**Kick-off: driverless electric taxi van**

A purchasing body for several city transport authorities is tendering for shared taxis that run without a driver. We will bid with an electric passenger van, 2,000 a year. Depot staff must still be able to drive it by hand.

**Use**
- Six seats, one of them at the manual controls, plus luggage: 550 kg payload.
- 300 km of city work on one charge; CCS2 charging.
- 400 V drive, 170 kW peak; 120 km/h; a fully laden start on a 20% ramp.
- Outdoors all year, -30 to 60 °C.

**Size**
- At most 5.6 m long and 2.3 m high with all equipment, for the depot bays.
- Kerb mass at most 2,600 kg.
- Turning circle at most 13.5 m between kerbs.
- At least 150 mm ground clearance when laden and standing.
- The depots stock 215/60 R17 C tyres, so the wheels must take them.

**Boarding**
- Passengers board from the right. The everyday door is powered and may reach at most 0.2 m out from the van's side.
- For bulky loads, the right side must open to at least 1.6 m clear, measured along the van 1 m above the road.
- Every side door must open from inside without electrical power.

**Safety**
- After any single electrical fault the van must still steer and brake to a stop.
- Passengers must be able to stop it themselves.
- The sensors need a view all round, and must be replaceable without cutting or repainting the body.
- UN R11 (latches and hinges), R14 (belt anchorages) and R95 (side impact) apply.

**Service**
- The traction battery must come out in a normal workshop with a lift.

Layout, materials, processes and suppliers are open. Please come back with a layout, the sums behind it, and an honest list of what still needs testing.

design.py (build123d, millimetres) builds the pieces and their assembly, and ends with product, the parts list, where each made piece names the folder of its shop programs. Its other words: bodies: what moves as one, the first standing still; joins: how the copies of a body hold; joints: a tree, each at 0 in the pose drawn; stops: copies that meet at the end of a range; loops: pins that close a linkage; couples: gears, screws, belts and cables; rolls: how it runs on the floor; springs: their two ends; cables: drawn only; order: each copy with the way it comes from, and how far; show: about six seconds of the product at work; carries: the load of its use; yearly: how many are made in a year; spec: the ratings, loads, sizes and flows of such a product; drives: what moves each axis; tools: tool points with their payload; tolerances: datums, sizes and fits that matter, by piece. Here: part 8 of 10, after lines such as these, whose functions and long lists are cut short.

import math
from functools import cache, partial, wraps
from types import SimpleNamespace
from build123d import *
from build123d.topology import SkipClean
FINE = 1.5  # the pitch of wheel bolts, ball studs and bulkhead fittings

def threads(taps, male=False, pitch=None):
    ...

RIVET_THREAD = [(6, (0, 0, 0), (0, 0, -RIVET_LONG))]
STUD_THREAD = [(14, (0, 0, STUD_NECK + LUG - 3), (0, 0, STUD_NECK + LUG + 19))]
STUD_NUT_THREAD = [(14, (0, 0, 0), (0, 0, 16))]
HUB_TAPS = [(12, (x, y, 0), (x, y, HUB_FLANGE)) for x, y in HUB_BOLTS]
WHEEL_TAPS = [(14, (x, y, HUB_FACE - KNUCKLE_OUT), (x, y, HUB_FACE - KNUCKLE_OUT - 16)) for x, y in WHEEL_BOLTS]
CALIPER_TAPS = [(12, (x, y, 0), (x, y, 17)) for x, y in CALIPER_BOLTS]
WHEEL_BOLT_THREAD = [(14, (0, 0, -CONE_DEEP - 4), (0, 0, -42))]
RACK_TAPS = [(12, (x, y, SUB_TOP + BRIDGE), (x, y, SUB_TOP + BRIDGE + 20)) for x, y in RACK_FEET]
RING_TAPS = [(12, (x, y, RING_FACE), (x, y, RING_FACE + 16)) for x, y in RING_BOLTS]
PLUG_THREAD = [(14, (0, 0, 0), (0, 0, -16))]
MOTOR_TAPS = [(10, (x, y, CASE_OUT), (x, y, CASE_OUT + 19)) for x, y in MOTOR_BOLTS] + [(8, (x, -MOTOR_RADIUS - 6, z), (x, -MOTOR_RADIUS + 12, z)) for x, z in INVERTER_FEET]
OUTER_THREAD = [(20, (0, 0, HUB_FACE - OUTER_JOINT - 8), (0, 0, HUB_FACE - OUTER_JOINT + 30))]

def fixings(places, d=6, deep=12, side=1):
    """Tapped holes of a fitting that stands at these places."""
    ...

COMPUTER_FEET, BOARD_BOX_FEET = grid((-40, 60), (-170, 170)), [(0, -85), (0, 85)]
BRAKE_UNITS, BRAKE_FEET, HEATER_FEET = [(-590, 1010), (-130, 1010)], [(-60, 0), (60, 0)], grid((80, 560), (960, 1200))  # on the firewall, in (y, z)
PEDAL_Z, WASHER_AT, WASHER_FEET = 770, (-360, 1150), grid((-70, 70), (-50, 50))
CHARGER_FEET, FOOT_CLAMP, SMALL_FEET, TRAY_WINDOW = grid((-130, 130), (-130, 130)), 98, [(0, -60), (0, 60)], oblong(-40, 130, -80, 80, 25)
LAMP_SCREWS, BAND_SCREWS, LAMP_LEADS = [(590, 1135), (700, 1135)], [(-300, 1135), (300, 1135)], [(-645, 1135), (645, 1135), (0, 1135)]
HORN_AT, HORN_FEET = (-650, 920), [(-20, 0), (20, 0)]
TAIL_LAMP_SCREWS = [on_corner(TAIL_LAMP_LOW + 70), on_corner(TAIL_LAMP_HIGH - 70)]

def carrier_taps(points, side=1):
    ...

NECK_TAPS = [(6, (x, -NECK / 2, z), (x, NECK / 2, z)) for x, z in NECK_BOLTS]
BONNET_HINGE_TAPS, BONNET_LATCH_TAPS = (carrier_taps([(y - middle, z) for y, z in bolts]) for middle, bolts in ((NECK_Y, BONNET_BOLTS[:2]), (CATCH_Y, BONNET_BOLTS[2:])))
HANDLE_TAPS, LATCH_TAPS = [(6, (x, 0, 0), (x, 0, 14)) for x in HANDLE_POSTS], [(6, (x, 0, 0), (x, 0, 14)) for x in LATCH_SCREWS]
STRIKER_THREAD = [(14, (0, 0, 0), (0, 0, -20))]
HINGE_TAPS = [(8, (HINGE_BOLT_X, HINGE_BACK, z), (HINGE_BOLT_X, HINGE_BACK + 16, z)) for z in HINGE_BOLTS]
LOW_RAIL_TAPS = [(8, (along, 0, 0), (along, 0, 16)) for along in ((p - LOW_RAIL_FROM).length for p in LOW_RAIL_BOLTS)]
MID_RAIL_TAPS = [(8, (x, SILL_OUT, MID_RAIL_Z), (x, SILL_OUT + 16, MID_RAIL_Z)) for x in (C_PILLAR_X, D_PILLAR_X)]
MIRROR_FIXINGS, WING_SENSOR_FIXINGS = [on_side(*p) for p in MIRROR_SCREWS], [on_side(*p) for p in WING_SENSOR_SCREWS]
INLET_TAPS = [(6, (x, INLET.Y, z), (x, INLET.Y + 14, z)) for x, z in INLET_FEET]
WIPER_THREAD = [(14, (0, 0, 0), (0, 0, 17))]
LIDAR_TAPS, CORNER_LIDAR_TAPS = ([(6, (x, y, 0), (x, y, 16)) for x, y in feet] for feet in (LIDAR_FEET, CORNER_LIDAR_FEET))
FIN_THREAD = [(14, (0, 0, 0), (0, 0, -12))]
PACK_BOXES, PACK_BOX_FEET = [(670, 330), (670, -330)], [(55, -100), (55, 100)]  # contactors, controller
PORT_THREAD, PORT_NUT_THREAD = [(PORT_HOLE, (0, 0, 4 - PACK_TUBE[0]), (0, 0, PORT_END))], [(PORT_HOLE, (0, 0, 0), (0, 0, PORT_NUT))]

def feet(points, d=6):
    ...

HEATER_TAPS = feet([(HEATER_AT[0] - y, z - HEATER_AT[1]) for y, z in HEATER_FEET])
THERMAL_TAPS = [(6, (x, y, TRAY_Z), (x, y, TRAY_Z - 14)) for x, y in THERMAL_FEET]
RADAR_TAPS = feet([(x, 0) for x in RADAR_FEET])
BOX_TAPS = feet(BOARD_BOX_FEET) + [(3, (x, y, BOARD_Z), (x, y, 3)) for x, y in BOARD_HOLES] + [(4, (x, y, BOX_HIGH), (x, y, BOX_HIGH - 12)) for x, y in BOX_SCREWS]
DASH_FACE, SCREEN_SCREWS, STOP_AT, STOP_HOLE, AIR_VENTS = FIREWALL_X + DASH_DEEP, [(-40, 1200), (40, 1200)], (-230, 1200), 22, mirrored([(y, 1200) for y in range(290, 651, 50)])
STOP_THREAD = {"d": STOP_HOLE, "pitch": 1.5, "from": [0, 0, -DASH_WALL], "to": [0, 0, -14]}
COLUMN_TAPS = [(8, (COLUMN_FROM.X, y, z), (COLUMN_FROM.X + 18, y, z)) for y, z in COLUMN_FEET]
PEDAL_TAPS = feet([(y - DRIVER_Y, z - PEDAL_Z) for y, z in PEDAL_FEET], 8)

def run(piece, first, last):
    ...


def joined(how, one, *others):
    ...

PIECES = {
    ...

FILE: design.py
    "Wishbone bush": {"bought": "suspension pivot bush 14 x 32 x 50, polyurethane in a steel shell", "grams": 110, "finish": "black plastic", "material": "steel"},
    "Ball joint cup": {"folder": "ball_joint_cup", "material": "structural steel S355", "finish": "black paint"},
    "Ball joint socket": {"bought": "sealed suspension ball joint, 30 mm ball, stud with a 22 mm 1:10 taper and M14 x 1.5", "grams": 260, "finish": "steel", "material": "steel"},
    "Ball joint stud": {"bought": "sealed suspension ball joint, 30 mm ball, stud with a 22 mm 1:10 taper and M14 x 1.5", "grams": 190, "finish": "steel", "material": "steel", "threads": threads(STUD_THREAD, True, FINE)},
    "Ball joint circlip": {"bought": "circlip DIN 471 42 x 1.75", "grams": 7, "finish": "blackened steel", "material": "spring steel", "flexible": True},
    "Front damper body": {"bought": "coil-over damper with its coil spring 16 x 120 x 310, 120 N/mm, 95 stroke, bump and rebound stops", "grams": 2600, "finish": "black paint", "material": "steel"},
    "Front damper rod": {"bought": "coil-over damper with its coil spring 16 x 120 x 310, 120 N/mm, 95 stroke, bump and rebound stops", "grams": 1300, "finish": "chrome", "material": "steel"},
    "Coil spring": {"bought": "coil-over damper with its coil spring 16 x 120 x 310, 120 N/mm, 95 stroke, bump and rebound stops", "grams": 3400, "finish": "black paint", "material": "spring steel"},
    "Spring tower": {"folder": "spring_tower", "material": "structural steel S355", "finish": "black paint"},
    "Tower brace": {"folder": "tower_brace", "material": "structural steel S355", "finish": "black paint"},
    "Right knuckle": {"folder": "right_knuckle", "material": "ductile iron", "finish": "black paint"},
    "Left knuckle": {"folder": "left_knuckle", "material": "ductile iron", "finish": "black paint"},
    "Ball joint nut": {"bought": "all-metal prevailing-torque flange nut ISO 12126 M14 x 1.5, class 10", "grams": 32, "finish": "zinc steel", "material": "steel", "threads": threads(STUD_NUT_THREAD, pitch=FINE)},
    "Hub housing": {"bought": "sealed double-row hub bearing unit with speed encoder ring", "grams": 2200, "finish": "steel", "material": "steel", "threads": threads(HUB_TAPS)},
    "Hub": {"bought": "sealed double-row hub bearing unit with speed encoder ring", "grams": 3000, "finish": "steel", "material": "steel", "threads": threads(WHEEL_TAPS, pitch=FINE)},
    "Hub bolt, thread lock": {"bought": "ISO4762 M12x35"},
    "Brake disc": {"bought": "ventilated brake disc 304 x 26", "grams": 8500, "finish": "steel", "material": "cast iron"},
    "Front caliper": {"bought": "floating brake caliper with pads, 48 piston", "grams": 6500, "finish": "zinc steel", "material": "steel", "threads": threads(CALIPER_TAPS)},
    "Rear caliper": {"bought": "floating brake caliper with pads and 12 V parking brake motor", "grams": 6000, "finish": "zinc steel", "material": "steel", "threads": threads(CALIPER_TAPS)},
    "Caliper bolt, thread lock": {"bought": "ISO4762 M12x35"},
    "Wheel": {"folder": "wheel", "material": "aluminium A356", "finish": "aluminium", "inside": "black paint"},
    "Wheel bolt": {"bought": "wheel bolt M14 x 1.5 x 33, class 10.9, 60 degree cone seat, 19 across flats", "grams": 85, "finish": "blackened steel", "material": "steel", "threads": threads(WHEEL_BOLT_THREAD, True, FINE)},
    "Tyre": {"bought": "tyre 215/60 R17 C", "grams": 13000, "finish": "black rubber", "material": "rubber NR"},
    "Tyre valve": {"bought": "snap-in tyre valve TR600HP with cap, 5.5 bar", "grams": 14, "finish": "black rubber", "material": "rubber EPDM"},
    "Centre cap": {"bought": "snap-in wheel centre cap, 66", "grams": 25, "finish": "black plastic", "material": "ABS"},
    "Rack bridge": {"folder": "rack_bridge", "material": "structural steel S355", "finish": "black paint"},
    "Steering rack housing": {"bought": "electric steering rack with tie rods, dual-wound 12 V 900 W motor, worm 20:1, two controllers and angle encoders", "grams": 9500, "finish": "aluminium", "material": "aluminium A380", "threads": threads(RACK_TAPS)},
    "Steering rack bar": {"bought": "electric steering rack with tie rods, dual-wound 12 V 900 W motor, worm 20:1, two controllers and angle encoders", "grams": 3600, "finish": "steel", "material": "steel"},
    "Tie rod": {"bought": "electric steering rack with tie rods, dual-wound 12 V 900 W motor, worm 20:1, two controllers and angle encoders", "grams": 900, "finish": "black paint", "material": "steel"},
    "Tie rod stud": {"bought": "electric steering rack with tie rods, dual-wound 12 V 900 W motor, worm 20:1, two controllers and angle encoders", "grams": 190, "finish": "steel", "material": "steel", "threads": threads(STUD_THREAD, True, FINE)},
    "Rack bolt, thread lock": {"bought": "ISO4017 M12x25"},
    "Motor pinion": {"folder": "motor_pinion", "material": "case-hardening steel 16MnCr5", "finish": "steel"},
    "Pinion bearing inner ring": {"bought": "cylindrical roller bearing NJ 1007", "grams": 60, "finish": "steel", "material": "steel"},
    "Pinion bearing outer ring": {"bought": "cylindrical roller bearing NJ 1007", "grams": 100, "finish": "steel", "material": "steel"},
    "Counter wheel": {"folder": "counter_wheel", "material": "case-hardening steel 16MnCr5", "finish": "steel"},
    "Counter key": {"bought": "parallel key DIN 6885 A 12 x 8 x 25", "grams": 17, "finish": "steel", "material": "steel"},
    "Countershaft": {"folder": "countershaft", "material": "case-hardening steel 16MnCr5", "finish": "steel"},
    "Ring gear": {"folder": "ring_gear", "material": "case-hardening steel 16MnCr5", "finish": "steel"},
    "Ring gear bolt, thread lock": {"bought": "ISO4017 M12x50"},
    "Differential case": {"bought": "differential gearbox, open bevel gears, 3,500 N m", "grams": 5200, "finish": "steel", "material": "steel", "threads": threads(RING_TAPS)},

    "Differential output": {"bought": "differential gearbox, open bevel gears, 3,500 N m", "grams": 1300, "finish": "steel", "material": "steel"},
    "Differential bearing inner ring": {"bought": "cylindrical roller bearing NJ 1011", "grams": 170, "finish": "steel", "material": "steel"},
    "Differential bearing outer ring": {"bought": "cylindrical roller bearing NJ 1011", "grams": 280, "finish": "steel", "material": "steel"},
    "Countershaft bearing inner ring": {"bought": "cylindrical roller bearing NJ 206", "grams": 80, "finish": "steel", "material": "steel"},
    "Countershaft bearing outer ring": {"bought": "cylindrical roller bearing NJ 206", "grams": 120, "finish": "steel", "material": "steel"},
    "Output seal": {"bought": "radial shaft seal 36 x 56 x 8", "grams": 25, "finish": "black rubber", "material": "rubber NBR"},
    "Gear case": {"folder": "gear_case", "material": "aluminium A356", "finish": "aluminium"},
    "Gear case cover": {"folder": "gear_case_cover", "material": "aluminium A356", "finish": "aluminium"},
    "Case bolt, thread lock": {"bought": "ISO4762 M8x30"},
    "Case dowel": {"bought": "ISO2338 8x20"},
    "Oil plug": {"bought": "magnetic oil plug M14 with bonded sealing ring", "grams": 45, "finish": "zinc steel", "material": "steel", "threads": threads(PLUG_THREAD, True)},
    "Breather": {"bought": "vent valve M14 with bonded sealing ring", "grams": 60, "finish": "zinc steel", "material": "steel", "threads": threads(PLUG_THREAD, True)},
    "Motor bolt, thread lock": {"bought": "ISO4762 M10x40"},
    "Motor housing": {"bought": "permanent-magnet traction motor 400 V 170 kW, 336 N m peak, 150 N m lasting, with resolver, water jacket and two ball bearings", "grams": 11000, "finish": "aluminium", "material": "aluminium A380", "threads": threads(MOTOR_TAPS)},
    "Motor stator": {"bought": "permanent-magnet traction motor 400 V 170 kW, 336 N m peak, 150 N m lasting, with resolver, water jacket and two ball bearings", "grams": 24000, "finish": "copper", "material": "steel"},
    "Motor rotor": {"bought": "permanent-magnet traction motor 400 V 170 kW, 336 N m peak, 150 N m lasting, with resolver, water jacket and two ball bearings", "grams": 17000, "finish": "steel", "material": "steel"},
    "Inverter": {"bought": "traction inverter 400 V 520 A, water cooled", "grams": 7500, "finish": "aluminium", "material": "aluminium A380"},
    "Inverter bolt, thread lock": {"bought": "ISO4762 M8x20"},
    "Drive mount bush": {"bought": "suspension pivot bush 14 x 32 x 50, polyurethane in a steel shell", "grams": 110, "finish": "black plastic", "material": "steel"},
    "Inner joint bell": {"bought": "half-shaft with two constant-velocity joints, plunging ball spline and boots", "grams": 1500, "finish": "steel", "material": "steel"},
    "Joint cage": {"bought": "half-shaft with two constant-velocity joints, plunging ball spline and boots", "grams": 140, "finish": "steel", "material": "steel"},
    "Half-shaft": {"bought": "half-shaft with two constant-velocity joints, plunging ball spline and boots", "grams": 1700, "finish": "black paint", "material": "steel"},
    "Half-shaft sleeve": {"bought": "half-shaft with two constant-velocity joints, plunging ball spline and boots", "grams": 1900, "finish": "black paint", "material": "steel"},
    "Outer joint bell": {"bought": "half-shaft with two constant-velocity joints, plunging ball spline and boots", "grams": 1900, "finish": "steel", "material": "steel", "threads": threads(OUTER_THREAD, True)},
    "Axle washer": {"bought": "thick washer DIN 7349, 21 x 44 x 8", "grams": 75, "finish": "steel", "material": "steel"},
    "Axle nut": {"bought": "ISO7040 M20"},
    "Rear beam": {"folder": "rear_beam", "material": "structural steel S355", "finish": "black paint"},
    "Rear hub plate": {"folder": "rear_hub_plate", "material": "structural steel S355", "finish": "black paint"},
    "Spring seat": {"folder": "spring_seat", "material": "structural steel S355", "finish": "black paint"},
    "Spring clamp": {"folder": "spring_clamp", "material": "structural steel S355", "finish": "black paint"},
    "Clamp bolt, thread lock": {"bought": "ISO4017 M12x70"},
    "Leaf spring": {"bought": "two-stage parabolic leaf spring 1,180 x 48, two leaves of 12 and one of 20 with centre bolt and bushed eyes, 50 N/mm, then 110", "grams": 14800, "finish": "black paint", "material": "spring steel"},
    "Shackle plate": {"folder": "shackle_plate", "material": "structural steel S355", "finish": "black paint"},
    "Shackle hanger": {"folder": "shackle_hanger", "material": "structural steel S355", "finish": "black paint"},
    "Shackle eye": {"folder": "wishbone_eye", "material": "structural steel S355", "finish": "black paint"},
    "Shackle bush": {"bought": "suspension pivot bush 14 x 32 x 60, polyurethane in a steel shell", "grams": 125, "finish": "black plastic", "material": "steel"},
    "Shackle bolt": {"bought": "ISO4017 M14x90"},
    "Shackle nut": {"bought": "ISO7040 M14"},
    "Rear damper body": {"bought": "telescopic damper, 134 stroke, with bump and rebound stops", "grams": 1900, "finish": "black paint", "material": "steel"},
    "Rear damper rod": {"bought": "telescopic damper, 134 stroke, with bump and rebound stops", "grams": 700, "finish": "chrome", "material": "steel"},
    "Outrigger": {"folder": "outrigger", "material": "structural steel S355", "finish": "black paint"},
    "Mount tube": {"folder": "mount_tube", "material": "structural steel S355", "finish": "black paint"},
    "Pivot bracket": {"folder": "pivot_bracket", "material": "structural steel S355", "finish": "black paint"},
    "Subframe bracket": {"folder": "pivot_bracket", "material": "structural steel S355", "finish": "black paint"},
    "Bracket gusset": {"folder": "bracket_gusset", "material": "structural steel S355", "finish": "black paint"},
    "Damper bracket": {"folder": "pivot_bracket", "material": "structural steel S355", "finish": "black paint"},
    "Lower arm bolt": {"bought": "ISO4017 M14x80"},
    "Lower arm nut": {"bought": "ISO7040 M14"},
    "Upper arm bolt": {"bought": "ISO4017 M14x80"},
    "Upper arm nut": {"bought": "ISO7040 M14"},
    "Mount bolt": {"bought": "ISO4017 M14x80"},
    "Mount nut": {"bought": "ISO7040 M14"},
    "Leaf bolt": {"bought": "ISO4017 M14x80"},
    "Leaf nut": {"bought": "ISO7040 M14"},
    "Tower bolt": {"bought": "ISO4017 M14x80"},
    "Tower nut": {"bought": "ISO7040 M14"},
    "Strut bolt": {"bought": "ISO4017 M14x80"},
    "Strut nut": {"bought": "ISO7040 M14"},
    "Damper bolt": {"bought": "ISO4017 M14x80"},
    "Damper nut": {"bought": "ISO7040 M14"},
    "Beam bolt": {"bought": "ISO4017 M14x80"},
    "Beam nut": {"bought": "ISO7040 M14"},
    "Floor bearer": {"folder": "floor_bearer", "material": "structural steel S355", "finish": "black paint"},
    "Short bearer": {"folder": "short_bearer", "material": "structural steel S355", "finish": "black paint"},
    "Sill": {"folder": "sill", "material": "structural steel S355", "finish": "black paint"},
    "Rear sill": {"folder": "rear_sill", "material": "structural steel S355", "finish": "black paint"},
    "Right rocker": {"folder": "right_rocker", "material": "structural steel S355", "finish": "black paint"},
    "Left rocker": {"folder": "left_rocker", "material": "structural steel S355", "finish": "black paint"},
    "Sill web": {"folder": "sill_web", "material": "steel DC01", "finish": "black paint"},
    "Striker plate": {"folder": "striker_plate", "material": "structural steel S355", "finish": "black paint"},
    "Step end": {"folder": "step_end", "material": "steel DC01", "finish": "black paint"},
    "Front floor": {"folder": "front_floor", "material": "steel DC01", "finish": "black paint"},
    "Middle floor": {"folder": "middle_floor", "material": "steel DC01", "finish": "black paint"},
    "Rear floor": {"folder": "rear_floor", "material": "steel DC01", "finish": "black paint"},
    "Wheel house": {"folder": "wheel_house", "material": "steel DC01", "finish": "black paint"},
    "Wheel house wall": {"folder": "wheel_house_wall", "material": "steel DC01", "finish": "black paint"},
    "Arch rib": {"folder": "arch_rib", "material": "structural steel S355", "finish": "black paint"},
    "Panel foot": {"folder": "panel_foot", "material": "steel DC01", "finish": "black paint"},
    "Pillar": {"folder": "pillar", "material": "structural steel S355", "finish": "black paint"},
    "Short pillar": {"folder": "short_pillar", "material": "structural steel S355", "finish": "black paint"},
    "Hinge pillar": {"folder": "hinge_pillar", "material": "structural steel S355", "finish": "black paint"},
    "Upper pillar": {"folder": "upper_pillar", "material": "structural steel S355", "finish": "black paint"},
    "Screen pillar": {"folder": "screen_pillar", "material": "structural steel S355", "finish": "black paint"},
    "Door pillar": {"folder": "door_pillar", "material": "structural steel S355", "finish": "black paint"},
    "Lower web": {"folder": "lower_web", "material": "steel DC01", "finish": "black paint"},
    "Upper web": {"folder": "upper_web", "material": "steel DC01", "finish": "black paint"},
    "Tail post": {"folder": "tail_post", "material": "structural steel S355", "finish": "black paint"},
    "Lower hinge shelf": {"folder": "lower_hinge_shelf", "material": "structural steel S355", "finish": "black paint"},
    "Upper hinge shelf": {"folder": "upper_hinge_shelf", "material": "structural steel S355", "finish": "black paint"},
    "Right roof rail": {"folder": "right_roof_rail", "material": "structural steel S355", "finish": "black paint"},
    "Left roof rail": {"folder": "left_roof_rail", "material": "structural steel S355", "finish": "black paint"},
    "Roof header": {"folder": "roof_header", "material": "structural steel S355", "finish": "black paint"},
    "Roof bow": {"folder": "roof_bow", "material": "structural steel S355", "finish": "black paint"},
    "Firewall": {"folder": "firewall", "material": "steel DC01", "finish": "black paint"},
    "Dash deck": {"folder": "dash_deck", "material": "steel DC01", "finish": "black paint"},
    "Lamp carrier": {"folder": "lamp_carrier", "material": "structural steel S355", "finish": "black paint"},
    "Equipment tray": {"folder": "equipment_tray", "material": "structural steel S355", "finish": "black paint"},
    "Upper rail": {"folder": "upper_rail", "material": "structural steel S355", "finish": "black paint"},
    "Deck post": {"folder": "deck_post", "material": "structural steel S355", "finish": "black paint"},
    "Deck rail": {"folder": "deck_rail", "material": "structural steel S355", "finish": "black paint"},
    "Demist duct": {"folder": "demist_duct", "material": "mild steel S235", "finish": "black paint"},
    "Column plate": {"folder": "column_plate", "material": "structural steel S355", "finish": "black paint"},
    "Cross beam": {"folder": "cross_beam", "material": "structural steel S355", "finish": "black paint"},
    "Crash beam": {"folder": "crash_beam", "material": "structural steel S355", "finish": "black paint"},
    "Front bumper holder": {"folder": "front_bumper_holder", "material": "structural steel S355", "finish": "black paint"},
    "Rear bumper holder": {"folder": "rear_bumper_holder", "material": "structural steel S355", "finish": "black paint"},
    "Front bumper stay": {"folder": "front_bumper_stay", "material": "structural steel S355", "finish": "black paint"},
    "Rear bumper stay": {"folder": "rear_bumper_stay", "material": "structural steel S355", "finish": "black paint"},
    "Inlet bracket": {"folder": "inlet_bracket", "material": "structural steel S355", "finish": "black paint"},
    "Cowl": {"folder": "cowl", "material": "steel DC01", "finish": "gloss black paint"},
    "Right cab side": {"folder": "right_cab_side", "material": "steel DC01", "finish": "gloss black paint"},
    "Left cab side": {"folder": "left_cab_side", "material": "steel DC01", "finish": "gloss black paint"},
    "Front roof": {"folder": "front_roof", "material": "steel DC01", "finish": "gloss black paint"},
    "Middle roof": {"folder": "middle_roof", "material": "steel DC01", "finish": "gloss black paint"},
    "Rear roof": {"folder": "rear_roof", "material": "steel DC01", "finish": "gloss black paint"},
    "Middle panel": {"folder": "middle_panel", "material": "steel DC01", "finish": "gloss black paint"},
    "Right quarter panel": {"folder": "right_quarter_panel", "material": "steel DC01", "finish": "gloss black paint"},
    "Left quarter panel": {"folder": "left_quarter_panel", "material": "steel DC01", "finish": "gloss black paint"},
    "Corner panel": {"folder": "corner_panel", "material": "steel DC01", "finish": "gloss black paint"},
    "Right wing": {"folder": "right_wing", "material": "steel DC01", "finish": "gloss black paint"},
    "Left wing": {"folder": "left_wing", "material": "steel DC01", "finish": "gloss black paint"},
    "Wing shelf": {"folder": "wing_shelf", "material": "steel DC01", "finish": "black paint"},
    "Wing bolt, thread lock": {"bought": "ISO4017 M6x12"},
    "Bonnet": {"folder": "bonnet", "material": "steel DC01", "finish": "gloss black paint"},
    "Bonnet rib": {"folder": "bonnet_rib", "material": "steel DC01", "finish": "black paint"},
    "Bonnet striker": {"bought": "headed weld pin 8 x 36", "grams": 18, "finish": "zinc steel", "material": "steel"},
    "Bonnet hinge": {"bought": "swan-neck bonnet hinge with stops and a balance spring, 12 N m", "grams": 420, "finish": "black paint", "material": "steel", "threads": threads(BONNET_HINGE_TAPS)},
    "Bonnet hinge neck": {"bought": "swan-neck bonnet hinge with stops and a balance spring, 12 N m", "grams": 380, "finish": "black paint", "material": "steel", "threads": threads(NECK_TAPS)},
    "Bonnet latch": {"bought": "bonnet latch with safety catch, 12 V release and ajar switch", "grams": 330, "finish": "zinc steel", "material": "steel", "threads": threads(BONNET_LATCH_TAPS)},
    "Bonnet bolt, thread lock": {"bought": "ISO4017 M6x12"},
    "Right front liner": {"folder": "right_front_liner", "material": "PP", "finish": "black plastic"},
    "Left front liner": {"folder": "left_front_liner", "material": "PP", "finish": "black plastic"},
    "Right rear liner": {"folder": "right_rear_liner", "material": "PP", "finish": "black plastic"},
    "Left rear liner": {"folder": "left_rear_liner", "material": "PP", "finish": "black plastic"},
    "Liner screw, thread lock": {"bought": "ISO7045 M6x16"},
    "Right door skin": {"folder": "right_door_skin", "material": "steel DC01", "finish": "gloss black paint"},
    "Right door inner": {"folder": "right_door_inner", "material": "steel DC01", "finish": "gloss black paint"},
    "Left door skin": {"folder": "left_door_skin", "material": "steel DC01", "finish": "gloss black paint"},
    "Left door inner": {"folder": "left_door_inner", "material": "steel DC01", "finish": "gloss black paint"},
    "Sliding door skin": {"folder": "sliding_door_skin", "material": "steel DC01", "finish": "gloss black paint"},
    "Sliding door inner": {"folder": "sliding_door_inner", "material": "steel DC01", "finish": "gloss black paint"},
    "Rear door skin": {"folder": "rear_door_skin", "material": "steel DC01", "finish": "gloss black paint"},
    "Rear door inner": {"folder": "rear_door_inner", "material": "steel DC01", "finish": "gloss black paint"},
    "Right door card": {"folder": "right_door_card", "material": "ABS", "finish": "dark grey plastic"},
    "Left door card": {"folder": "left_door_card", "material": "ABS", "finish": "dark grey plastic"},
    "Sliding door card": {"folder": "sliding_door_card", "material": "ABS", "finish": "dark grey plastic"},
    "Card screw": {"bought": "TAPPING 4.8x16"},
    "Door handle": {"bought": "bar door handle with touch switch", "grams": 190, "finish": "gloss black plastic", "material": "PA6-GF30", "threads": threads(HANDLE_TAPS)},
    "Handle screw, thread lock": {"bought": "ISO7045 M6x12"},
    "Door latch": {"bought": "rotary door latch with 12 V release and ajar switch", "grams": 420, "finish": "zinc steel", "material": "steel", "threads": threads(LATCH_TAPS)},
    "Latch screw, thread lock": {"bought": "ISO7045 M6x12"},
    "Inside release": {"bought": "inside door release handle with Bowden cable", "grams": 130, "finish": "dark grey plastic", "material": "PA6-GF30"},
    "Release screw": {"bought": "TAPPING 4.8x16"},
    "Striker, thread lock": {"bought": "hardened door striker pin M14, 38 long", "grams": 95, "finish": "zinc steel", "material": "steel", "threads": threads(STRIKER_THREAD, True)},
    "Striker post": {"folder": "striker_post", "material": "structural steel S355", "finish": "black paint"},
    "Striker arm": {"folder": "striker_arm", "material": "structural steel S355", "finish": "black paint"},
    "Striker hanger": {"folder": "striker_hanger", "material": "structural steel S355", "finish": "black paint"},
    "Latch carrier": {"folder": "latch_carrier", "material": "structural steel S355", "finish": "black paint"},
    "Front door post": {"folder": "front_door_post", "material": "wear steel 450 HB", "finish": "black paint"},
    "Sliding door post": {"folder": "sliding_door_post", "material": "wear steel 450 HB", "finish": "black paint"},
    "Front door beam": {"folder": "front_door_beam", "material": "wear steel 450 HB", "finish": "black paint"},
    "Sliding door beam": {"folder": "sliding_door_beam", "material": "wear steel 450 HB", "finish": "black paint"},
    "Door hinge fork": {"bought": "forged door hinge with stops and a friction detent at full opening, 45 N m", "grams": 1400, "finish": "black paint", "material": "steel", "threads": threads(HINGE_TAPS)},
    "Door hinge tongue": {"bought": "forged door hinge with stops and a friction detent at full opening, 45 N m", "grams": 380, "finish": "black paint", "material": "steel"},
    "Hinge bolt, thread lock": {"bought": "ISO4017 M8x16"},
    "Rear hinge fork": {"bought": "weld-on rear door hinge with stops and friction detent, 25 N m", "grams": 420, "finish": "gloss black paint", "material": "steel"},
    "Rear hinge tongue": {"bought": "weld-on rear door hinge with stops and friction detent, 25 N m", "grams": 300, "finish": "gloss black paint", "material": "steel"},
    "Door drive rail": {"bought": "powered sliding-door track: 12 V 150 W worm-geared motor, clutch, cable drum, Hall sensor, rail, roller carriage and pivot bracket", "grams": 4800, "finish": "zinc steel", "material": "steel", "threads": threads(LOW_RAIL_TAPS)},
    "Door carriage": {"bought": "powered sliding-door track: 12 V 150 W worm-geared motor, clutch, cable drum, Hall sensor, rail, roller carriage and pivot bracket", "grams": 450, "finish": "zinc steel", "material": "steel"},
    "Door carriage bracket": {"bought": "powered sliding-door track: 12 V 150 W worm-geared motor, clutch, cable drum, Hall sensor, rail, roller carriage and pivot bracket", "grams": 900, "finish": "black paint", "material": "steel"},
    "Drive rail bolt, thread lock": {"bought": "ISO4017 M8x16"},
    "Door cinch motor": {"bought": "sliding-door swing arm with 12 V 60 W worm-geared cinch motor, Hall sensor and a clutch that opens without power or by a release cable", "grams": 1100, "finish": "black paint", "material": "steel"},
    "Door swing arm": {"bought": "sliding-door swing arm with 12 V 60 W worm-geared cinch motor, Hall sensor and a clutch that opens without power or by a release cable", "grams": 600, "finish": "black paint", "material": "steel"},
    "Middle door rail": {"bought": "roller track 1,025 long with forked carriage", "grams": 2600, "finish": "black paint", "material": "steel", "threads": threads(MID_RAIL_TAPS)},
    "Middle door carriage": {"bought": "roller track 1,025 long with forked carriage", "grams": 450, "finish": "black paint", "material": "steel"},
    "Middle rail bolt, thread lock": {"bought": "ISO4017 M8x16"},
    "Swing arm bolt": {"bought": "ISO4017 M10x45"},
    "Swing arm nut": {"bought": "ISO7040 M10"},
    "Top door rail": {"folder": "top_door_rail", "material": "structural steel S355", "finish": "black paint"},
    "Top roller arm": {"bought": "sliding-door top arm with guide roller", "grams": 600, "finish": "black paint", "material": "steel"},
    "Top rail screw, thread lock": {"bought": "ISO7045 M6x12"},
    "Door jamb": {"folder": "door_jamb", "material": "steel DC01", "finish": "black paint"},
    "Jamb seal": {"bought": "push-on hollow edge seal with moulded corners and mastic in its channel", "grams": 190, "finish": "black rubber", "material": "rubber EPDM"},
    "Right sill seal": {"bought": "self-adhesive hollow lip seal, right sill", "grams": 260, "finish": "black rubber", "material": "rubber EPDM"},
    "Right door seal": {"bought": "self-adhesive hollow lip seal, right front door", "grams": 220, "finish": "black rubber", "material": "rubber EPDM"},
    "Right meeting seal": {"bought": "self-adhesive hollow lip seal, right front door's rear edge", "grams": 330, "finish": "black rubber", "material": "rubber EPDM"},
    "Right wheel house seal": {"bought": "self-adhesive closed-cell foam strip, right wheel house", "grams": 70, "finish": "black rubber", "material": "foam"},
    "Left sill seal": {"bought": "self-adhesive hollow lip seal, left sill", "grams": 260, "finish": "black rubber", "material": "rubber EPDM"},
    "Left door seal": {"bought": "self-adhesive hollow lip seal, left front door", "grams": 220, "finish": "black rubber", "material": "rubber EPDM"},
    "Left meeting seal": {"bought": "self-adhesive hollow lip seal, left front door's rear edge", "grams": 330, "finish": "black rubber", "material": "rubber EPDM"},
    "Left wheel house seal": {"bought": "self-adhesive closed-cell foam strip, left wheel house", "grams": 70, "finish": "black rubber", "material": "foam"},
    "Sliding door seal": {"bought": "self-adhesive hollow lip seal, sliding door's top", "grams": 400, "finish": "black rubber", "material": "rubber EPDM"},
    "Lower sliding door seal": {"bought": "self-adhesive hollow lip seal, sliding door's rear edge", "grams": 180, "finish": "black rubber", "material": "rubber EPDM"},
    "Rail slot seal": {"bought": "self-adhesive hollow two-lip slot seal", "grams": 350, "finish": "black rubber", "material": "rubber EPDM"},
    "Tail seal": {"bought": "self-adhesive hollow lip seal, rear doors", "grams": 700, "finish": "black rubber", "material": "rubber EPDM"},
    "Rear meeting seal": {"bought": "self-adhesive hollow lip seal, between the rear doors", "grams": 240, "finish": "black rubber", "material": "rubber EPDM"},
    "Windscreen": {"bought": "laminated windscreen 5 mm", "grams": 17500, "finish": "clear", "material": "glass"},
    "Right triangle pane": {"bought": "toughened privacy glass 4 mm, right triangle pane", "grams": 1300, "finish": "gloss black", "material": "glass"},
    "Right door pane": {"bought": "toughened privacy glass 4 mm, right door pane", "grams": 3000, "finish": "gloss black", "material": "glass"},
    "Right quarter pane": {"bought": "toughened privacy glass 4 mm, right quarter pane", "grams": 6000, "finish": "gloss black", "material": "glass"},
    "Left triangle pane": {"bought": "toughened privacy glass 4 mm, left triangle pane", "grams": 1300, "finish": "gloss black", "material": "glass"},
    "Left door pane": {"bought": "toughened privacy glass 4 mm, left door pane", "grams": 3000, "finish": "gloss black", "material": "glass"},
    "Left quarter pane": {"bought": "toughened privacy glass 4 mm, left quarter pane", "grams": 6000, "finish": "gloss black", "material": "glass"},
    "Sliding door pane": {"bought": "toughened privacy glass 4 mm, sliding door pane", "grams": 5000, "finish": "gloss black", "material": "glass"},
    "Middle pane": {"bought": "toughened privacy glass 4 mm, middle pane", "grams": 6200, "finish": "gloss black", "material": "glass"},
    "Right pane surround": {"bought": "self-adhesive EPDM glazing bead 14 x 5, right door", "grams": 240, "finish": "black rubber", "material": "rubber EPDM"},
    "Left pane surround": {"bought": "self-adhesive EPDM glazing bead 14 x 5, left door", "grams": 240, "finish": "black rubber", "material": "rubber EPDM"},
    "Sliding pane surround": {"bought": "self-adhesive EPDM glazing bead 14 x 5, sliding door", "grams": 300, "finish": "black rubber", "material": "rubber EPDM"},
    "Screen camera": {"bought": "windscreen camera with rain sensor, powered over its coax", "grams": 320, "finish": "black plastic", "material": "PC-ABS"},
    "Rear pane": {"bought": "toughened privacy glass 4 mm, rear pane", "grams": 2600, "finish": "gloss black", "material": "glass"},
    "Front bumper": {"folder": "front_bumper", "material": "PP", "finish": "gloss black plastic"},
    "Intake grille": {"folder": "intake_grille", "material": "PP", "finish": "#26282b plastic"},
    "Rear bumper": {"folder": "rear_bumper", "material": "PP", "finish": "gloss black plastic"},
    "Right bumper corner": {"folder": "right_bumper_corner", "material": "PP", "finish": "gloss black plastic"},
    "Right corner vent": {"folder": "right_corner_vent", "material": "PP", "finish": "#26282b plastic"},
    "Right bumper lip": {"folder": "right_bumper_lip", "material": "PP", "finish": "#26282b plastic"},
    "Right rear bumper corner": {"folder": "right_rear_bumper_corner", "material": "PP", "finish": "gloss black plastic"},
    "Left bumper corner": {"folder": "left_bumper_corner", "material": "PP", "finish": "gloss black plastic"},
    "Left corner vent": {"folder": "left_corner_vent", "material": "PP", "finish": "#26282b plastic"},
    "Left bumper lip": {"folder": "left_bumper_lip", "material": "PP", "finish": "#26282b plastic"},
    "Left rear bumper corner": {"folder": "left_rear_bumper_corner", "material": "PP", "finish": "gloss black plastic"},
    "Bumper strip": {"bought": "extruded PP trim section 17 x 8", "grams": 330, "finish": "#26282b plastic", "material": "PP"},
    "Right rear bumper strip": {"bought": "extruded PP trim section 17 x 8", "grams": 45, "finish": "#26282b plastic", "material": "PP"},
    "Left rear bumper strip": {"bought": "extruded PP trim section 17 x 8", "grams": 45, "finish": "#26282b plastic", "material": "PP"},
    "Bumper screw": {"bought": "TAPPING 4.8x16"},
    "Parking sensor": {"bought": "ultrasonic parking sensor 12 V, for a wall of 3.8", "grams": 16, "finish": "black plastic", "material": "PBT-GF30"},
    "Rear parking sensor": {"bought": "ultrasonic parking sensor 12 V, for a wall of 3", "grams": 16, "finish": "black plastic", "material": "PBT-GF30"},
    "Nose camera": {"bought": "fisheye camera in its bezel, powered over its coax", "grams": 110, "finish": "black plastic", "material": "PBT-GF30"},
    "Plate holder": {"bought": "number plate holder 460 x 140", "grams": 240, "finish": "#26282b plastic", "material": "PP"},
    "Right headlamp housing": {"bought": "LED headlamp 12 V 45 W with running light and indicator, right", "grams": 900, "finish": "black plastic", "material": "PP-GF30", "threads": threads(carrier_taps(LAMP_SCREWS, 1))},
    "Right headlamp reflector": {"bought": "LED headlamp 12 V 45 W with running light and indicator, right", "grams": 250, "finish": "white plastic", "material": "PC"},
    "Right headlamp lens": {"bought": "LED headlamp 12 V 45 W with running light and indicator, right", "grams": 130, "finish": "clear", "material": "PC"},
    "Left headlamp housing": {"bought": "LED headlamp 12 V 45 W with running light and indicator, left", "grams": 900, "finish": "black plastic", "material": "PP-GF30", "threads": threads(carrier_taps(LAMP_SCREWS, -1))},
    "Left headlamp reflector": {"bought": "LED headlamp 12 V 45 W with running light and indicator, left", "grams": 250, "finish": "white plastic", "material": "PC"},
    "Left headlamp lens": {"bought": "LED headlamp 12 V 45 W with running light and indicator, left", "grams": 130, "finish": "clear", "material": "PC"},
    "Nose band": {"bought": "LED light bar 12 V 8 W behind a black lens", "grams": 1300, "finish": "gloss black plastic", "material": "PC", "threads": threads(carrier_taps(BAND_SCREWS))},
    "Lamp screw": {"bought": "ISO7045 M6x16"},
    "Tail lamp": {"bought": "LED tail, stop, reverse and indicator lamp 12 V 14 W", "grams": 900, "finish": "#a3141c plastic", "material": "acrylic", "threads": threads(fixings(TAIL_LAMP_SCREWS))},
    "Third stop lamp": {"bought": "high-level stop lamp, LED 12 V 3 W", "grams": 90, "finish": "red plastic", "material": "acrylic"},
    "Tail lamp screw": {"bought": "ISO7045 M6x10"},
    "Right mirror foot": {"bought": "heated folding door mirror 12 V with LED side repeater and a detent, right", "grams": 700, "finish": "gloss black plastic", "material": "PA6-GF30", "threads": threads(fixings(MIRROR_FIXINGS, side=1))},
    "Right mirror": {"bought": "heated folding door mirror 12 V with LED side repeater and a detent, right", "grams": 1200, "finish": "gloss black plastic", "material": "ABS"},
    "Right side sensor": {"bought": "side sensor unit 12 V 9 W: blind-spot lidar and camera, right", "grams": 650, "finish": "black plastic", "material": "PC", "threads": threads(fixings(WING_SENSOR_FIXINGS, side=1))},
    "Left mirror foot": {"bought": "heated folding door mirror 12 V with LED side repeater and a detent, left", "grams": 700, "finish": "gloss black plastic", "material": "PA6-GF30", "threads": threads(fixings(MIRROR_FIXINGS, side=-1))},
    "Left mirror": {"bought": "heated folding door mirror 12 V with LED side repeater and a detent, left", "grams": 1200, "finish": "gloss black plastic", "material": "ABS"},
    "Left side sensor": {"bought": "side sensor unit 12 V 9 W: blind-spot lidar and camera, left", "grams": 650, "finish": "black plastic", "material": "PC", "threads": threads(fixings(WING_SENSOR_FIXINGS, side=-1))},
    "Mirror screw": {"bought": "ISO7045 M6x12"},
    "Side sensor screw": {"bought": "ISO7045 M6x12"},
    "Charge port": {"bought": "CCS2 charge inlet 400 V 250 A in a sealed bowl, with a swan-neck flap on a push-push latch and an over-centre spring", "grams": 1500, "finish": "black plastic", "material": "PBT-GF30", "threads": threads(INLET_TAPS)},
    "Charge flap": {"bought": "CCS2 charge inlet 400 V 250 A in a sealed bowl, with a swan-neck flap on a push-push latch and an over-centre spring", "grams": 200, "finish": "gloss black plastic", "material": "PBT-GF30"},
    "Inlet screw, thread lock": {"bought": "ISO7045 M6x16"},
    "Wiper motor": {"bought": "direct-drive brushless wiper motor 12 V 50 W with angle encoder and washer passage", "grams": 1100, "finish": "black paint", "material": "steel", "threads": threads(WIPER_THREAD, True)},
    "Wiper shaft": {"bought": "direct-drive brushless wiper motor 12 V 50 W with angle encoder and washer passage", "grams": 95, "finish": "steel", "material": "steel"},
    "Wiper seal": {"bought": "rubber spindle boot 14 x 56", "grams": 14, "finish": "black rubber", "material": "rubber EPDM"},
    "Wiper nut": {"bought": "ISO4035 M14"},
    "Left wiper": {"bought": "wiper arm with die-cast head, washer jets and flat blade, 610", "grams": 380, "finish": "black paint", "material": "steel"},
    "Right wiper": {"bought": "wiper arm with die-cast head, washer jets and flat blade, 560", "grams": 380, "finish": "black paint", "material": "steel"},
    "Sensor plinth": {"folder": "sensor_plinth", "material": "PA6", "finish": "gloss black plastic"},
    "Lidar hood": {"folder": "lidar_hood", "material": "PC-ABS", "finish": "gloss black plastic"},
    "Cover screw": {"bought": "TAPPING 4.8x16"},
    "Hood pane": {"bought": "coated sensor window for the front lidar's hood", "grams": 25, "finish": "clear", "material": "PC"},
    "Rear pod pane": {"bought": "coated sensor window for the rear pod", "grams": 10, "finish": "clear", "material": "PC"},
    "Right pod pane": {"bought": "coated sensor window for the right pod", "grams": 25, "finish": "clear", "material": "PC"},
    "Left pod pane": {"bought": "coated sensor window for the left pod", "grams": 25, "finish": "clear", "material": "PC"},
    "Lidar carrier": {"folder": "lidar_carrier", "material": "aluminium 6061-T6", "finish": "aluminium"},
    "Lidar": {"bought": "sensor head 12 V 35 W: long-range lidar and three cameras", "grams": 1700, "finish": "#101820 plastic", "material": "aluminium A380", "threads": threads(LIDAR_TAPS)},
    "Rear lidar": {"bought": "sensor head 12 V 18 W: short-range lidar and two cameras", "grams": 900, "finish": "#101820 plastic", "material": "aluminium A380", "threads": threads(LIDAR_TAPS)},
    "Corner lidar": {"bought": "sensor head 12 V 18 W: side lidar and two cameras", "grams": 900, "finish": "#101820 plastic", "material": "aluminium A380", "threads": threads(CORNER_LIDAR_TAPS)},
    "Front lidar screw": {"bought": "ISO7045 M6x35"},
    "Lidar screw, thread lock": {"bought": "ISO7045 M6x12"},
    "Antenna fin": {"bought": "fin antenna for satellite positioning and 5G", "grams": 240, "finish": "gloss black plastic", "material": "ASA", "threads": threads(FIN_THREAD, True)},
    "Antenna nut": {"bought": "ISO4035 M14"},
    "Battery side rail": {"folder": "battery_side_rail", "material": "aluminium 6063-T6", "finish": "aluminium"},
    "Battery front rail": {"folder": "battery_front_rail", "material": "aluminium 6063-T6", "finish": "aluminium"},
    "Battery rear rail": {"folder": "battery_rear_rail", "material": "aluminium 6063-T6", "finish": "aluminium"},
    "Battery spine": {"folder": "battery_spine", "material": "aluminium 6063-T6", "finish": "aluminium"},
    "Battery floor": {"folder": "battery_floor", "material": "aluminium 5052-H32", "finish": "aluminium"},
    "Battery hanger": {"folder": "battery_hanger", "material": "aluminium 6063-T6", "finish": "aluminium"},
    "Battery lid": {"folder": "battery_lid", "material": "aluminium 5052-H32", "finish": "aluminium"},
    "Lid nut": {"bought": "countersunk sealed blind rivet nut M6, knurled", "grams": 5, "finish": "zinc steel", "material": "steel", "threads": threads(RIVET_THREAD)},
    "Power connector": {"bought": "shielded single-pole bulkhead connector 1,000 V 300 A with interlock, keyed, with its plug, M24, IP67", "grams": 210, "finish": "orange plastic", "material": "PBT-GF30 V0", "threads": threads(PORT_THREAD, True, FINE)},
    "Signal connector": {"bought": "sealed bulkhead connector, 12 ways, keyed, with its plug, M24, IP67", "grams": 50, "finish": "black plastic", "material": "PBT-GF30 V0", "threads": threads(PORT_THREAD, True, FINE)},
    "Coolant union": {"bought": "bulkhead coolant union M24 with O-ring and quick couplings, 14 bore", "grams": 70, "finish": "aluminium", "material": "aluminium 6061-T6", "threads": threads(PORT_THREAD, True, FINE)},
    "Service plug": {"bought": "manual service disconnect 1,000 V with interlock contact, M24, IP67", "grams": 320, "finish": "orange plastic", "material": "PBT-GF30 V0", "threads": threads(PORT_THREAD, True, FINE)},
    "Pack vent": {"bought": "pressure-equalising vent with burst membrane, M24, IP67", "grams": 40, "finish": "black plastic", "material": "PBT-GF30 V0", "threads": threads(PORT_THREAD, True, FINE)},
    "Port nut": {"bought": "panel nut M24 x 1.5", "grams": 14, "finish": "zinc steel", "material": "steel", "threads": threads(PORT_NUT_THREAD, pitch=FINE)},
    "Lid screw, thread lock": {"bought": "ISO7045 M6x12"},
    "Sill bar": {"folder": "sill_bar", "material": "structural steel S355", "finish": "black paint"},
    "Battery bolt, thread lock": {"bought": "ISO4017 M10x18"},
    "Cold plate": {"bought": "brazed aluminium cold plate 1,544 x 610", "grams": 9000, "finish": "aluminium", "material": "aluminium 3003-H14"},
    "Battery module": {"bought": "LFP battery module 16S 51 V 203 Ah with cell monitor, protection and thermistors", "grams": 56000, "finish": "#2d5f9a plastic", "material": "aluminium 3003-H14"},
    "Contactor box": {"bought": "battery disconnect unit 450 V 550 A: two contactors, precharge, fuse, current sensor", "grams": 4500, "finish": "black plastic", "material": "PA6-GF30", "threads": threads(feet(PACK_BOX_FEET))},
    "Battery controller": {"bought": "battery management controller 12 V with interlock loop", "grams": 900, "finish": "black plastic", "material": "PA6-GF30", "threads": threads(feet(PACK_BOX_FEET))},
    "Pack screw, thread lock": {"bought": "ISO7045 M6x16"},
    "Charger": {"bought": "11 kW charger with two 400 V to 14 V 2.5 kW converters and fused high-voltage outlets, water cooled", "grams": 15000, "finish": "aluminium", "material": "aluminium A380", "threads": threads(feet(CHARGER_FEET))},
    "Low-voltage battery": {"bought": "AGM battery 12 V 60 Ah with fuse box", "grams": 17000, "finish": "black plastic", "material": "lead"},
    "Foot clamp": {"bought": "hold-down clamp for a B13 ledge", "grams": 60, "finish": "zinc steel", "material": "steel"},
    "Foot clamp bolt, thread lock": {"bought": "ISO4017 M6x25"},
    "Compressor": {"bought": "scroll compressor 400 V 4 kW", "grams": 6500, "finish": "aluminium", "material": "aluminium A380", "threads": threads(feet(SMALL_FEET))},
    "Coolant pump": {"bought": "coolant pump 12 V 120 W with header tank", "grams": 3200, "finish": "white plastic", "material": "PP", "threads": threads(feet(SMALL_FEET))},
    "Brake unit": {"bought": "electro-hydraulic brake unit 12 V 600 W, 180 bar, with reservoir", "grams": 6000, "finish": "aluminium", "material": "aluminium A380", "threads": threads(feet(BRAKE_FEET))},
    "Cabin air unit": {"bought": "cabin air unit: 12 V 250 W blower, evaporator, 400 V 5 kW heater with thermostat and thermal fuse", "grams": 14000, "finish": "black plastic", "material": "PP", "threads": threads(HEATER_TAPS)},
    "Washer bottle": {"bought": "washer bottle 4 l with 12 V 40 W pump", "grams": 700, "finish": "white plastic", "material": "HDPE", "threads": threads(feet(WASHER_FEET))},
    "Thermal module": {"bought": "battery thermal module: 6 kW refrigerant chiller, 400 V 5 kW coolant heater with thermostat and thermal fuse, four-way valve and 12 V 100 W pump", "grams": 5500, "finish": "aluminium", "material": "aluminium A380", "threads": threads(THERMAL_TAPS)},
    "Thermal module screw, thread lock": {"bought": "ISO7045 M6x12"},
    "Horn": {"bought": "disc horn 12 V 48 W", "grams": 280, "finish": "black paint", "material": "steel", "threads": threads(feet(HORN_FEET))},
    "Horn screw, thread lock": {"bought": "ISO7045 M6x12"},
    "Service hatch": {"folder": "service_hatch", "material": "steel DC01", "finish": "black paint"},
    "Hatch screw": {"bought": "ISO7045 M6x12"},
    "Radiator": {"bought": "radiator and condenser 700 x 540 with fan 12 V 400 W", "grams": 11000, "finish": "black paint", "material": "aluminium 3003-H14"},
    "Radiator bolt, thread lock": {"bought": "ISO4017 M6x16"},
    "Radar": {"bought": "77 GHz radar 12 V 6 W", "grams": 300, "finish": "black plastic", "material": "PBT-GF30", "threads": threads(RADAR_TAPS)},
    "Radar bolt, thread lock": {"bought": "ISO4017 M6x12"},
    "Computer": {"bought": "driving computer 12 V 600 W, 2,000 TOPS on two processors, two supply inputs and a fused outlet, with inertial unit, modems and fans", "grams": 16000, "finish": "aluminium", "material": "aluminium A380", "threads": threads(feet(COMPUTER_FEET))},
    "Tray screw, thread lock": {"bought": "ISO7045 M6x12"},
    "Firewall screw, thread lock": {"bought": "ISO7045 M6x12"},
    "Floor screw, thread lock": {"bought": "ISO7045 M6x12"},
    "Board box": {"bought": "die-cast aluminium box 200 x 110 x 48", "grams": 420, "finish": "aluminium", "material": "aluminium A380", "threads": threads(BOX_TAPS)},
    "Board box lid": {"folder": "board_box_lid", "material": "aluminium 5052-H32", "finish": "aluminium"},
    "Supply board": {"folder": "supply_board", "material": "FR4", "finish": "green plastic"},
    "Board screw, thread lock": {"bought": "ISO7045 M3x8"},
    "Box screw, thread lock": {"bought": "ISO7045 M4x10"},
    "Seat runner": {"folder": "seat_runner", "material": "structural steel S355", "finish": "black paint"},
    "Driver seat rails": {"bought": "steel-framed driver's seat with locking slides, recliner, head rest and three-point belt", "grams": 5000, "finish": "black paint", "material": "steel"},
    "Driver seat cushion": {"bought": "steel-framed driver's seat with locking slides, recliner, head rest and three-point belt", "grams": 14000, "finish": "#2a2a2e leather", "material": "upholstered steel"},
    "Driver seat back": {"bought": "steel-framed driver's seat with locking slides, recliner, head rest and three-point belt", "grams": 12000, "finish": "#2a2a2e leather", "material": "upholstered steel"},
    "Seat": {"bought": "steel-framed seat with head rest and three-point belt", "grams": 29000, "finish": "#2a2a2e leather", "material": "upholstered steel"},
    "Bench": {"bought": "steel-framed bench for three with head rests and belts", "grams": 68000, "finish": "#2a2a2e leather", "material": "upholstered steel"},
    "Seat bolt, thread lock": {"bought": "ISO4017 M12x20"},
    "Dashboard": {"folder": "dashboard", "material": "ABS", "finish": "dark grey plastic"},
    "Trim screw": {"bought": "TAPPING 4.8x16"},
    "Display": {"bought": "15 inch touch display 12 V 20 W", "grams": 1500, "finish": "gloss black plastic", "material": "PC", "threads": threads(feet([(y, 0) for y, _ in SCREEN_SCREWS]))},
    "Display screw": {"bought": "ISO7045 M6x12"},
    "Stop button": {"bought": "latching emergency stop button, 22 mm, two break contacts 10 A", "grams": 50, "finish": "red plastic", "material": "PA6", "threads": [{**STOP_THREAD, "male": True}]},
    "Stop button nut": {"bought": "panel nut M22 x 1.5", "grams": 4, "finish": "black plastic", "material": "PA6", "threads": [{**STOP_THREAD, "male": False, "to": [0, 0, -9]}]},
    "Steering column": {"bought": "steer-by-wire column with wheel, airbag, 12 V 200 W feedback motor and angle encoders", "grams": 5500, "finish": "black plastic", "material": "aluminium A380", "threads": threads(COLUMN_TAPS)},
    "Steering wheel": {"bought": "steer-by-wire column with wheel, airbag, 12 V 200 W feedback motor and angle encoders", "grams": 2800, "finish": "black leather", "material": "aluminium A380"},
    "Column bolt, thread lock": {"bought": "ISO4017 M8x25"},
    "Pedals": {"bought": "by-wire brake and accelerator pedal unit 12 V", "grams": 1600, "finish": "black plastic", "material": "PA6-GF30", "threads": threads(PEDAL_TAPS)},
    "Harness duct": {"folder": "harness_duct", "material": "aluminium 6063-T6", "finish": "aluminium"},
    "Floor mat": {"folder": "floor_mat", "material": "rubber EPDM", "finish": "dark grey rubber"},
    "Rider console": {"bought": "roof console 12 V with latching stop button (two break contacts 10 A), help call and LED reading lamps", "grams": 260, "finish": "light grey plastic", "material": "PC-ABS"},
    "Pedal screw, thread lock": {"bought": "ISO4017 M8x25"},
    "Pack grommet": {"bought": "sleeve grommet 24 x 40", "grams": 7, "finish": "black rubber", "material": "rubber EPDM"},
    "Firewall grommet": {"bought": "slit sealing grommet 50, for one lead of 14 and four of 6", "grams": 16, "finish": "black rubber", "material": "rubber EPDM"},
    "Floor grommet": {"bought": "slit sealing grommet 32, for two leads of 5", "grams": 7, "finish": "black rubber", "material": "rubber EPDM"},
    "Lead grommet": {"bought": "lead grommet 20", "grams": 2, "finish": "black rubber", "material": "rubber EPDM"},
    "Rivet nut": {"bought": "countersunk blind rivet nut M6, knurled", "grams": 4, "finish": "zinc steel", "material": "steel", "threads": threads(RIVET_THREAD)},
    "Roof grommet": {"bought": "slit sealing grommet 14, for two leads of 5", "grams": 1, "finish": "black rubber", "material": "rubber EPDM"},
}

BODIES = {
    "body": [],
    "right lower arm": ["Lower wishbone-1", "Wishbone eye-1", "Wishbone eye-2", "Wishbone bush-1", "Wishbone bush-2", "Ball joint cup-1", "Ball joint socket-1", "Ball joint circlip-1"],
    "left lower arm": ["Lower wishbone-2", "Wishbone eye-5", "Wishbone eye-6", "Wishbone bush-5", "Wishbone bush-6", "Ball joint cup-3", "Ball joint socket-3", "Ball joint circlip-3"],
    "right upper arm": ["Upper wishbone-1", "Wishbone eye-3", "Wishbone eye-4", "Wishbone bush-3", "Wishbone bush-4", "Ball joint cup-2", "Ball joint socket-2", "Ball joint circlip-2", "Damper bracket-1",
        "Strut bolt-1", "Strut nut-1"],
    "left upper arm": ["Upper wishbone-2", "Wishbone eye-7", "Wishbone eye-8", "Wishbone bush-7", "Wishbone bush-8", "Ball joint cup-4", "Ball joint socket-4", "Ball joint circlip-4", "Damper bracket-2",
        "Strut bolt-2", "Strut nut-2"],
    "right knuckle": ["Ball joint stud-1", "Ball joint stud-2", "Right knuckle-1", *run("Ball joint nut", 1, 3), "Hub housing-1", *run("Hub bolt, thread lock", 1, 4), "Front caliper-1", "Caliper bolt, thread lock-1", "Caliper bolt, thread lock-2",
        "Tie rod stud-1"],
    "left knuckle": ["Ball joint stud-3", "Ball joint stud-4", "Left knuckle-1", *run("Ball joint nut", 4, 6), "Hub housing-3", *run("Hub bolt, thread lock", 9, 12), "Front caliper-2", "Caliper bolt, thread lock-5", "Caliper bolt, thread lock-6",
        "Tie rod stud-2"],
    "right damper": ["Front damper body-1", "Coil spring-1"],
    "left damper": ["Front damper body-2", "Coil spring-2"],
    "right damper rod": ["Front damper rod-1"],
    "left damper rod": ["Front damper rod-2"],
    "rear axle": ["Hub housing-2", "Hub housing-4", "Hub bolt, thread lock-5", "Hub bolt, thread lock-6", "Hub bolt, thread lock-7", "Hub bolt, thread lock-8", "Hub bolt, thread lock-13", "Hub bolt, thread lock-14", "Hub bolt, thread lock-15", "Hub bolt, thread lock-16", "Rear caliper-1", "Rear caliper-2",
        "Caliper bolt, thread lock-3", "Caliper bolt, thread lock-4", "Caliper bolt, thread lock-7", "Caliper bolt, thread lock-8", "Rear beam-1", "Rear hub plate-1", "Rear hub plate-2", "Spring seat-1", "Spring seat-2", "Spring clamp-1",
        "Spring clamp-2", *run("Clamp bolt, thread lock", 1, 8), "Leaf spring-1", "Leaf spring-2", "Damper bracket-3", "Damper bracket-4", "Beam bolt-1", "Beam bolt-2", "Beam nut-1", "Beam nut-2"],
    "right front wheel": ["Hub-1", "Brake disc-1", "Wheel-1", *run("Wheel bolt", 1, 6), "Tyre-1", "Centre cap-1", "Outer joint bell-1", "Axle washer-1", "Axle nut-1", "Tyre valve-1"],
    "right rear wheel": ["Hub-2", "Brake disc-2", "Wheel-2", *run("Wheel bolt", 7, 12), "Tyre-2", "Centre cap-2", "Tyre valve-2"],
    "left front wheel": ["Hub-3", "Brake disc-3", "Wheel-3", *run("Wheel bolt", 13, 18), "Tyre-3", "Centre cap-3", "Outer joint bell-2", "Axle washer-2", "Axle nut-2", "Tyre valve-3"],
    "left rear wheel": ["Hub-4", "Brake disc-4", "Wheel-4", *run("Wheel bolt", 19, 24), "Tyre-4", "Centre cap-4", "Tyre valve-4"],
    "rack": ["Steering rack bar-1"],
    "right tie rod": ["Tie rod-1"],
    "left tie rod": ["Tie rod-2"],
    "rotor": ["Motor pinion-1", "Motor rotor-1", "Pinion bearing inner ring-1", "Pinion bearing inner ring-2"],
    "countershaft": ["Counter wheel-1", "Counter key-1", "Countershaft-1", "Countershaft bearing inner ring-1", "Countershaft bearing inner ring-2"],
    "differential": ["Ring gear-1", *run("Ring gear bolt, thread lock", 1, 12), "Differential case-1", "Differential bearing inner ring-1", "Differential bearing inner ring-2"],
    "right output": ["Differential output-1", "Inner joint bell-1"],
    "left output": ["Differential output-2", "Inner joint bell-2"],
    "right inner cage": ["Joint cage-1"],
    "right outer cage": ["Joint cage-2"],
    "left inner cage": ["Joint cage-3"],
    "left outer cage": ["Joint cage-4"],
    "right shaft": ["Half-shaft-1"],
    "left shaft": ["Half-shaft-2"],
    "right sleeve": ["Half-shaft sleeve-1"],
    "left sleeve": ["Half-shaft sleeve-2"],
    "right rear damper": ["Rear damper body-1"],
    "left rear damper": ["Rear damper body-2"],

    "right rear damper rod": ["Rear damper rod-1"],
    "left rear damper rod": ["Rear damper rod-2"],
    "right door": ["Right door skin-1", "Right door inner-1", "Right door card-1", "Door handle-1", "Handle screw, thread lock-1", "Handle screw, thread lock-2", "Door latch-1", "Latch screw, thread lock-1", "Latch screw, thread lock-2", "Inside release-1",
        "Release screw-1", "Release screw-2", "Door hinge tongue-1", "Door hinge tongue-2", *run("Card screw", 1, 6), "Right door pane-1", "Right mirror foot-1", "Mirror screw-1", "Mirror screw-2", "Lead grommet-1", "Front door post-1", "Front door beam-1", "Latch carrier-1", "Door latch-6", "Latch screw, thread lock-11", "Latch screw, thread lock-12", "Right pane surround-1"],
    "left door": ["Left door skin-1", "Left door inner-1", "Left door card-1", "Door handle-2", "Handle screw, thread lock-3", "Handle screw, thread lock-4", "Door latch-2", "Latch screw, thread lock-3", "Latch screw, thread lock-4", "Inside release-2",
        "Release screw-3", "Release screw-4", "Door hinge tongue-3", "Door hinge tongue-4", *run("Card screw", 7, 12), "Left door pane-1", "Left mirror foot-1", "Mirror screw-3", "Mirror screw-4", "Lead grommet-2", "Front door beam-2", "Left pane surround-1"],
    "sliding door": ["Sliding door skin-1", "Sliding door inner-1", "Sliding door card-1", "Door handle-3", "Handle screw, thread lock-5", "Handle screw, thread lock-6", "Door latch-3", "Latch screw, thread lock-5", "Latch screw, thread lock-6",
        "Inside release-3", "Release screw-5", "Release screw-6", "Door carriage bracket-1", "Door cinch motor-1", "Top roller arm-1", "Right meeting seal-1", "Sliding door pane-1", "Lead grommet-3",
        "Lead grommet-4", *run("Card screw", 13, 18), "Sliding door post-1", "Sliding door beam-1", "Sliding pane surround-1"],
    "right rear door": ["Rear door skin-1", "Rear door inner-1", "Door handle-4", "Handle screw, thread lock-7", "Handle screw, thread lock-8", "Door latch-4", "Latch screw, thread lock-7", "Latch screw, thread lock-8", "Rear hinge tongue-1", "Rear hinge tongue-2",
        "Rear pane-1"],
    "left rear door": ["Rear door skin-2", "Rear door inner-2", "Door handle-5", "Handle screw, thread lock-9", "Handle screw, thread lock-10", "Door latch-5", "Latch screw, thread lock-9", "Latch screw, thread lock-10", "Rear hinge tongue-3", "Rear hinge tongue-4",
        "Rear meeting seal-1", "Rear pane-2"],
    "door carriage": ["Door carriage-1"],
    "door arm": ["Door swing arm-1"],
    "middle carriage": ["Middle door carriage-1", "Swing arm bolt-1", "Swing arm nut-1"],
    "left wiper": ["Wiper shaft-1", "Left wiper-1"],
    "right wiper": ["Wiper shaft-2", "Right wiper-1"],
    "steering wheel": ["Steering wheel-1"],
    "right mirror": ["Right mirror-1"],
    "left mirror": ["Left mirror-1"],
    "charge flap": ["Charge flap-1"],
    "bonnet": ["Bonnet-1", *run("Bonnet rib", 1, 2), *run("Bonnet striker", 1, 2), *run("Bonnet hinge neck", 1, 2), *run("Bonnet bolt, thread lock", 9, 12)],
    "driver seat": ["Driver seat cushion-1"],
    "driver seat back": ["Driver seat back-1"],
}

# Frame members are MIG welded, skins stitch and spot welded, bumper mouldings welded ultrasonically. Glass is bonded with polyurethane, and the modules with
# heat-conducting adhesive; the battery's lid and the sensors' covers are screwed down on butyl cord, and the heads of the pack's screws sit on sealant. Elastic beds of 1 to 3 are drawn 0.04 thick
# The "press" of a ball stud is its taper, drawn tight by the nut. That of a half-shaft in its hub and on the differential is a tight involute spline, drawn plain
JOINS = [
    *joined("glue", "Door jamb-1", "Jamb seal-1"), *joined("glue", "Door jamb-2", "Jamb seal-2"), *joined("crimp", "Rail-1", "Rivet nut-1"), *joined("crimp", "Rail-2", "Rivet nut-2"),
    *joined("crimp", "Right roof rail-1", "Rivet nut-9", "Rivet nut-10"), *joined("crimp", "Equipment tray-1", *run("Rivet nut", 11, 14)),
    *joined("crimp", "Upper rail-1", *run("Rivet nut", 3, 5)), *joined("crimp", "Upper rail-2", *run("Rivet nut", 6, 8)), *joined("crimp", "Battery side rail-1", *run("Lid nut", 1, 11)),
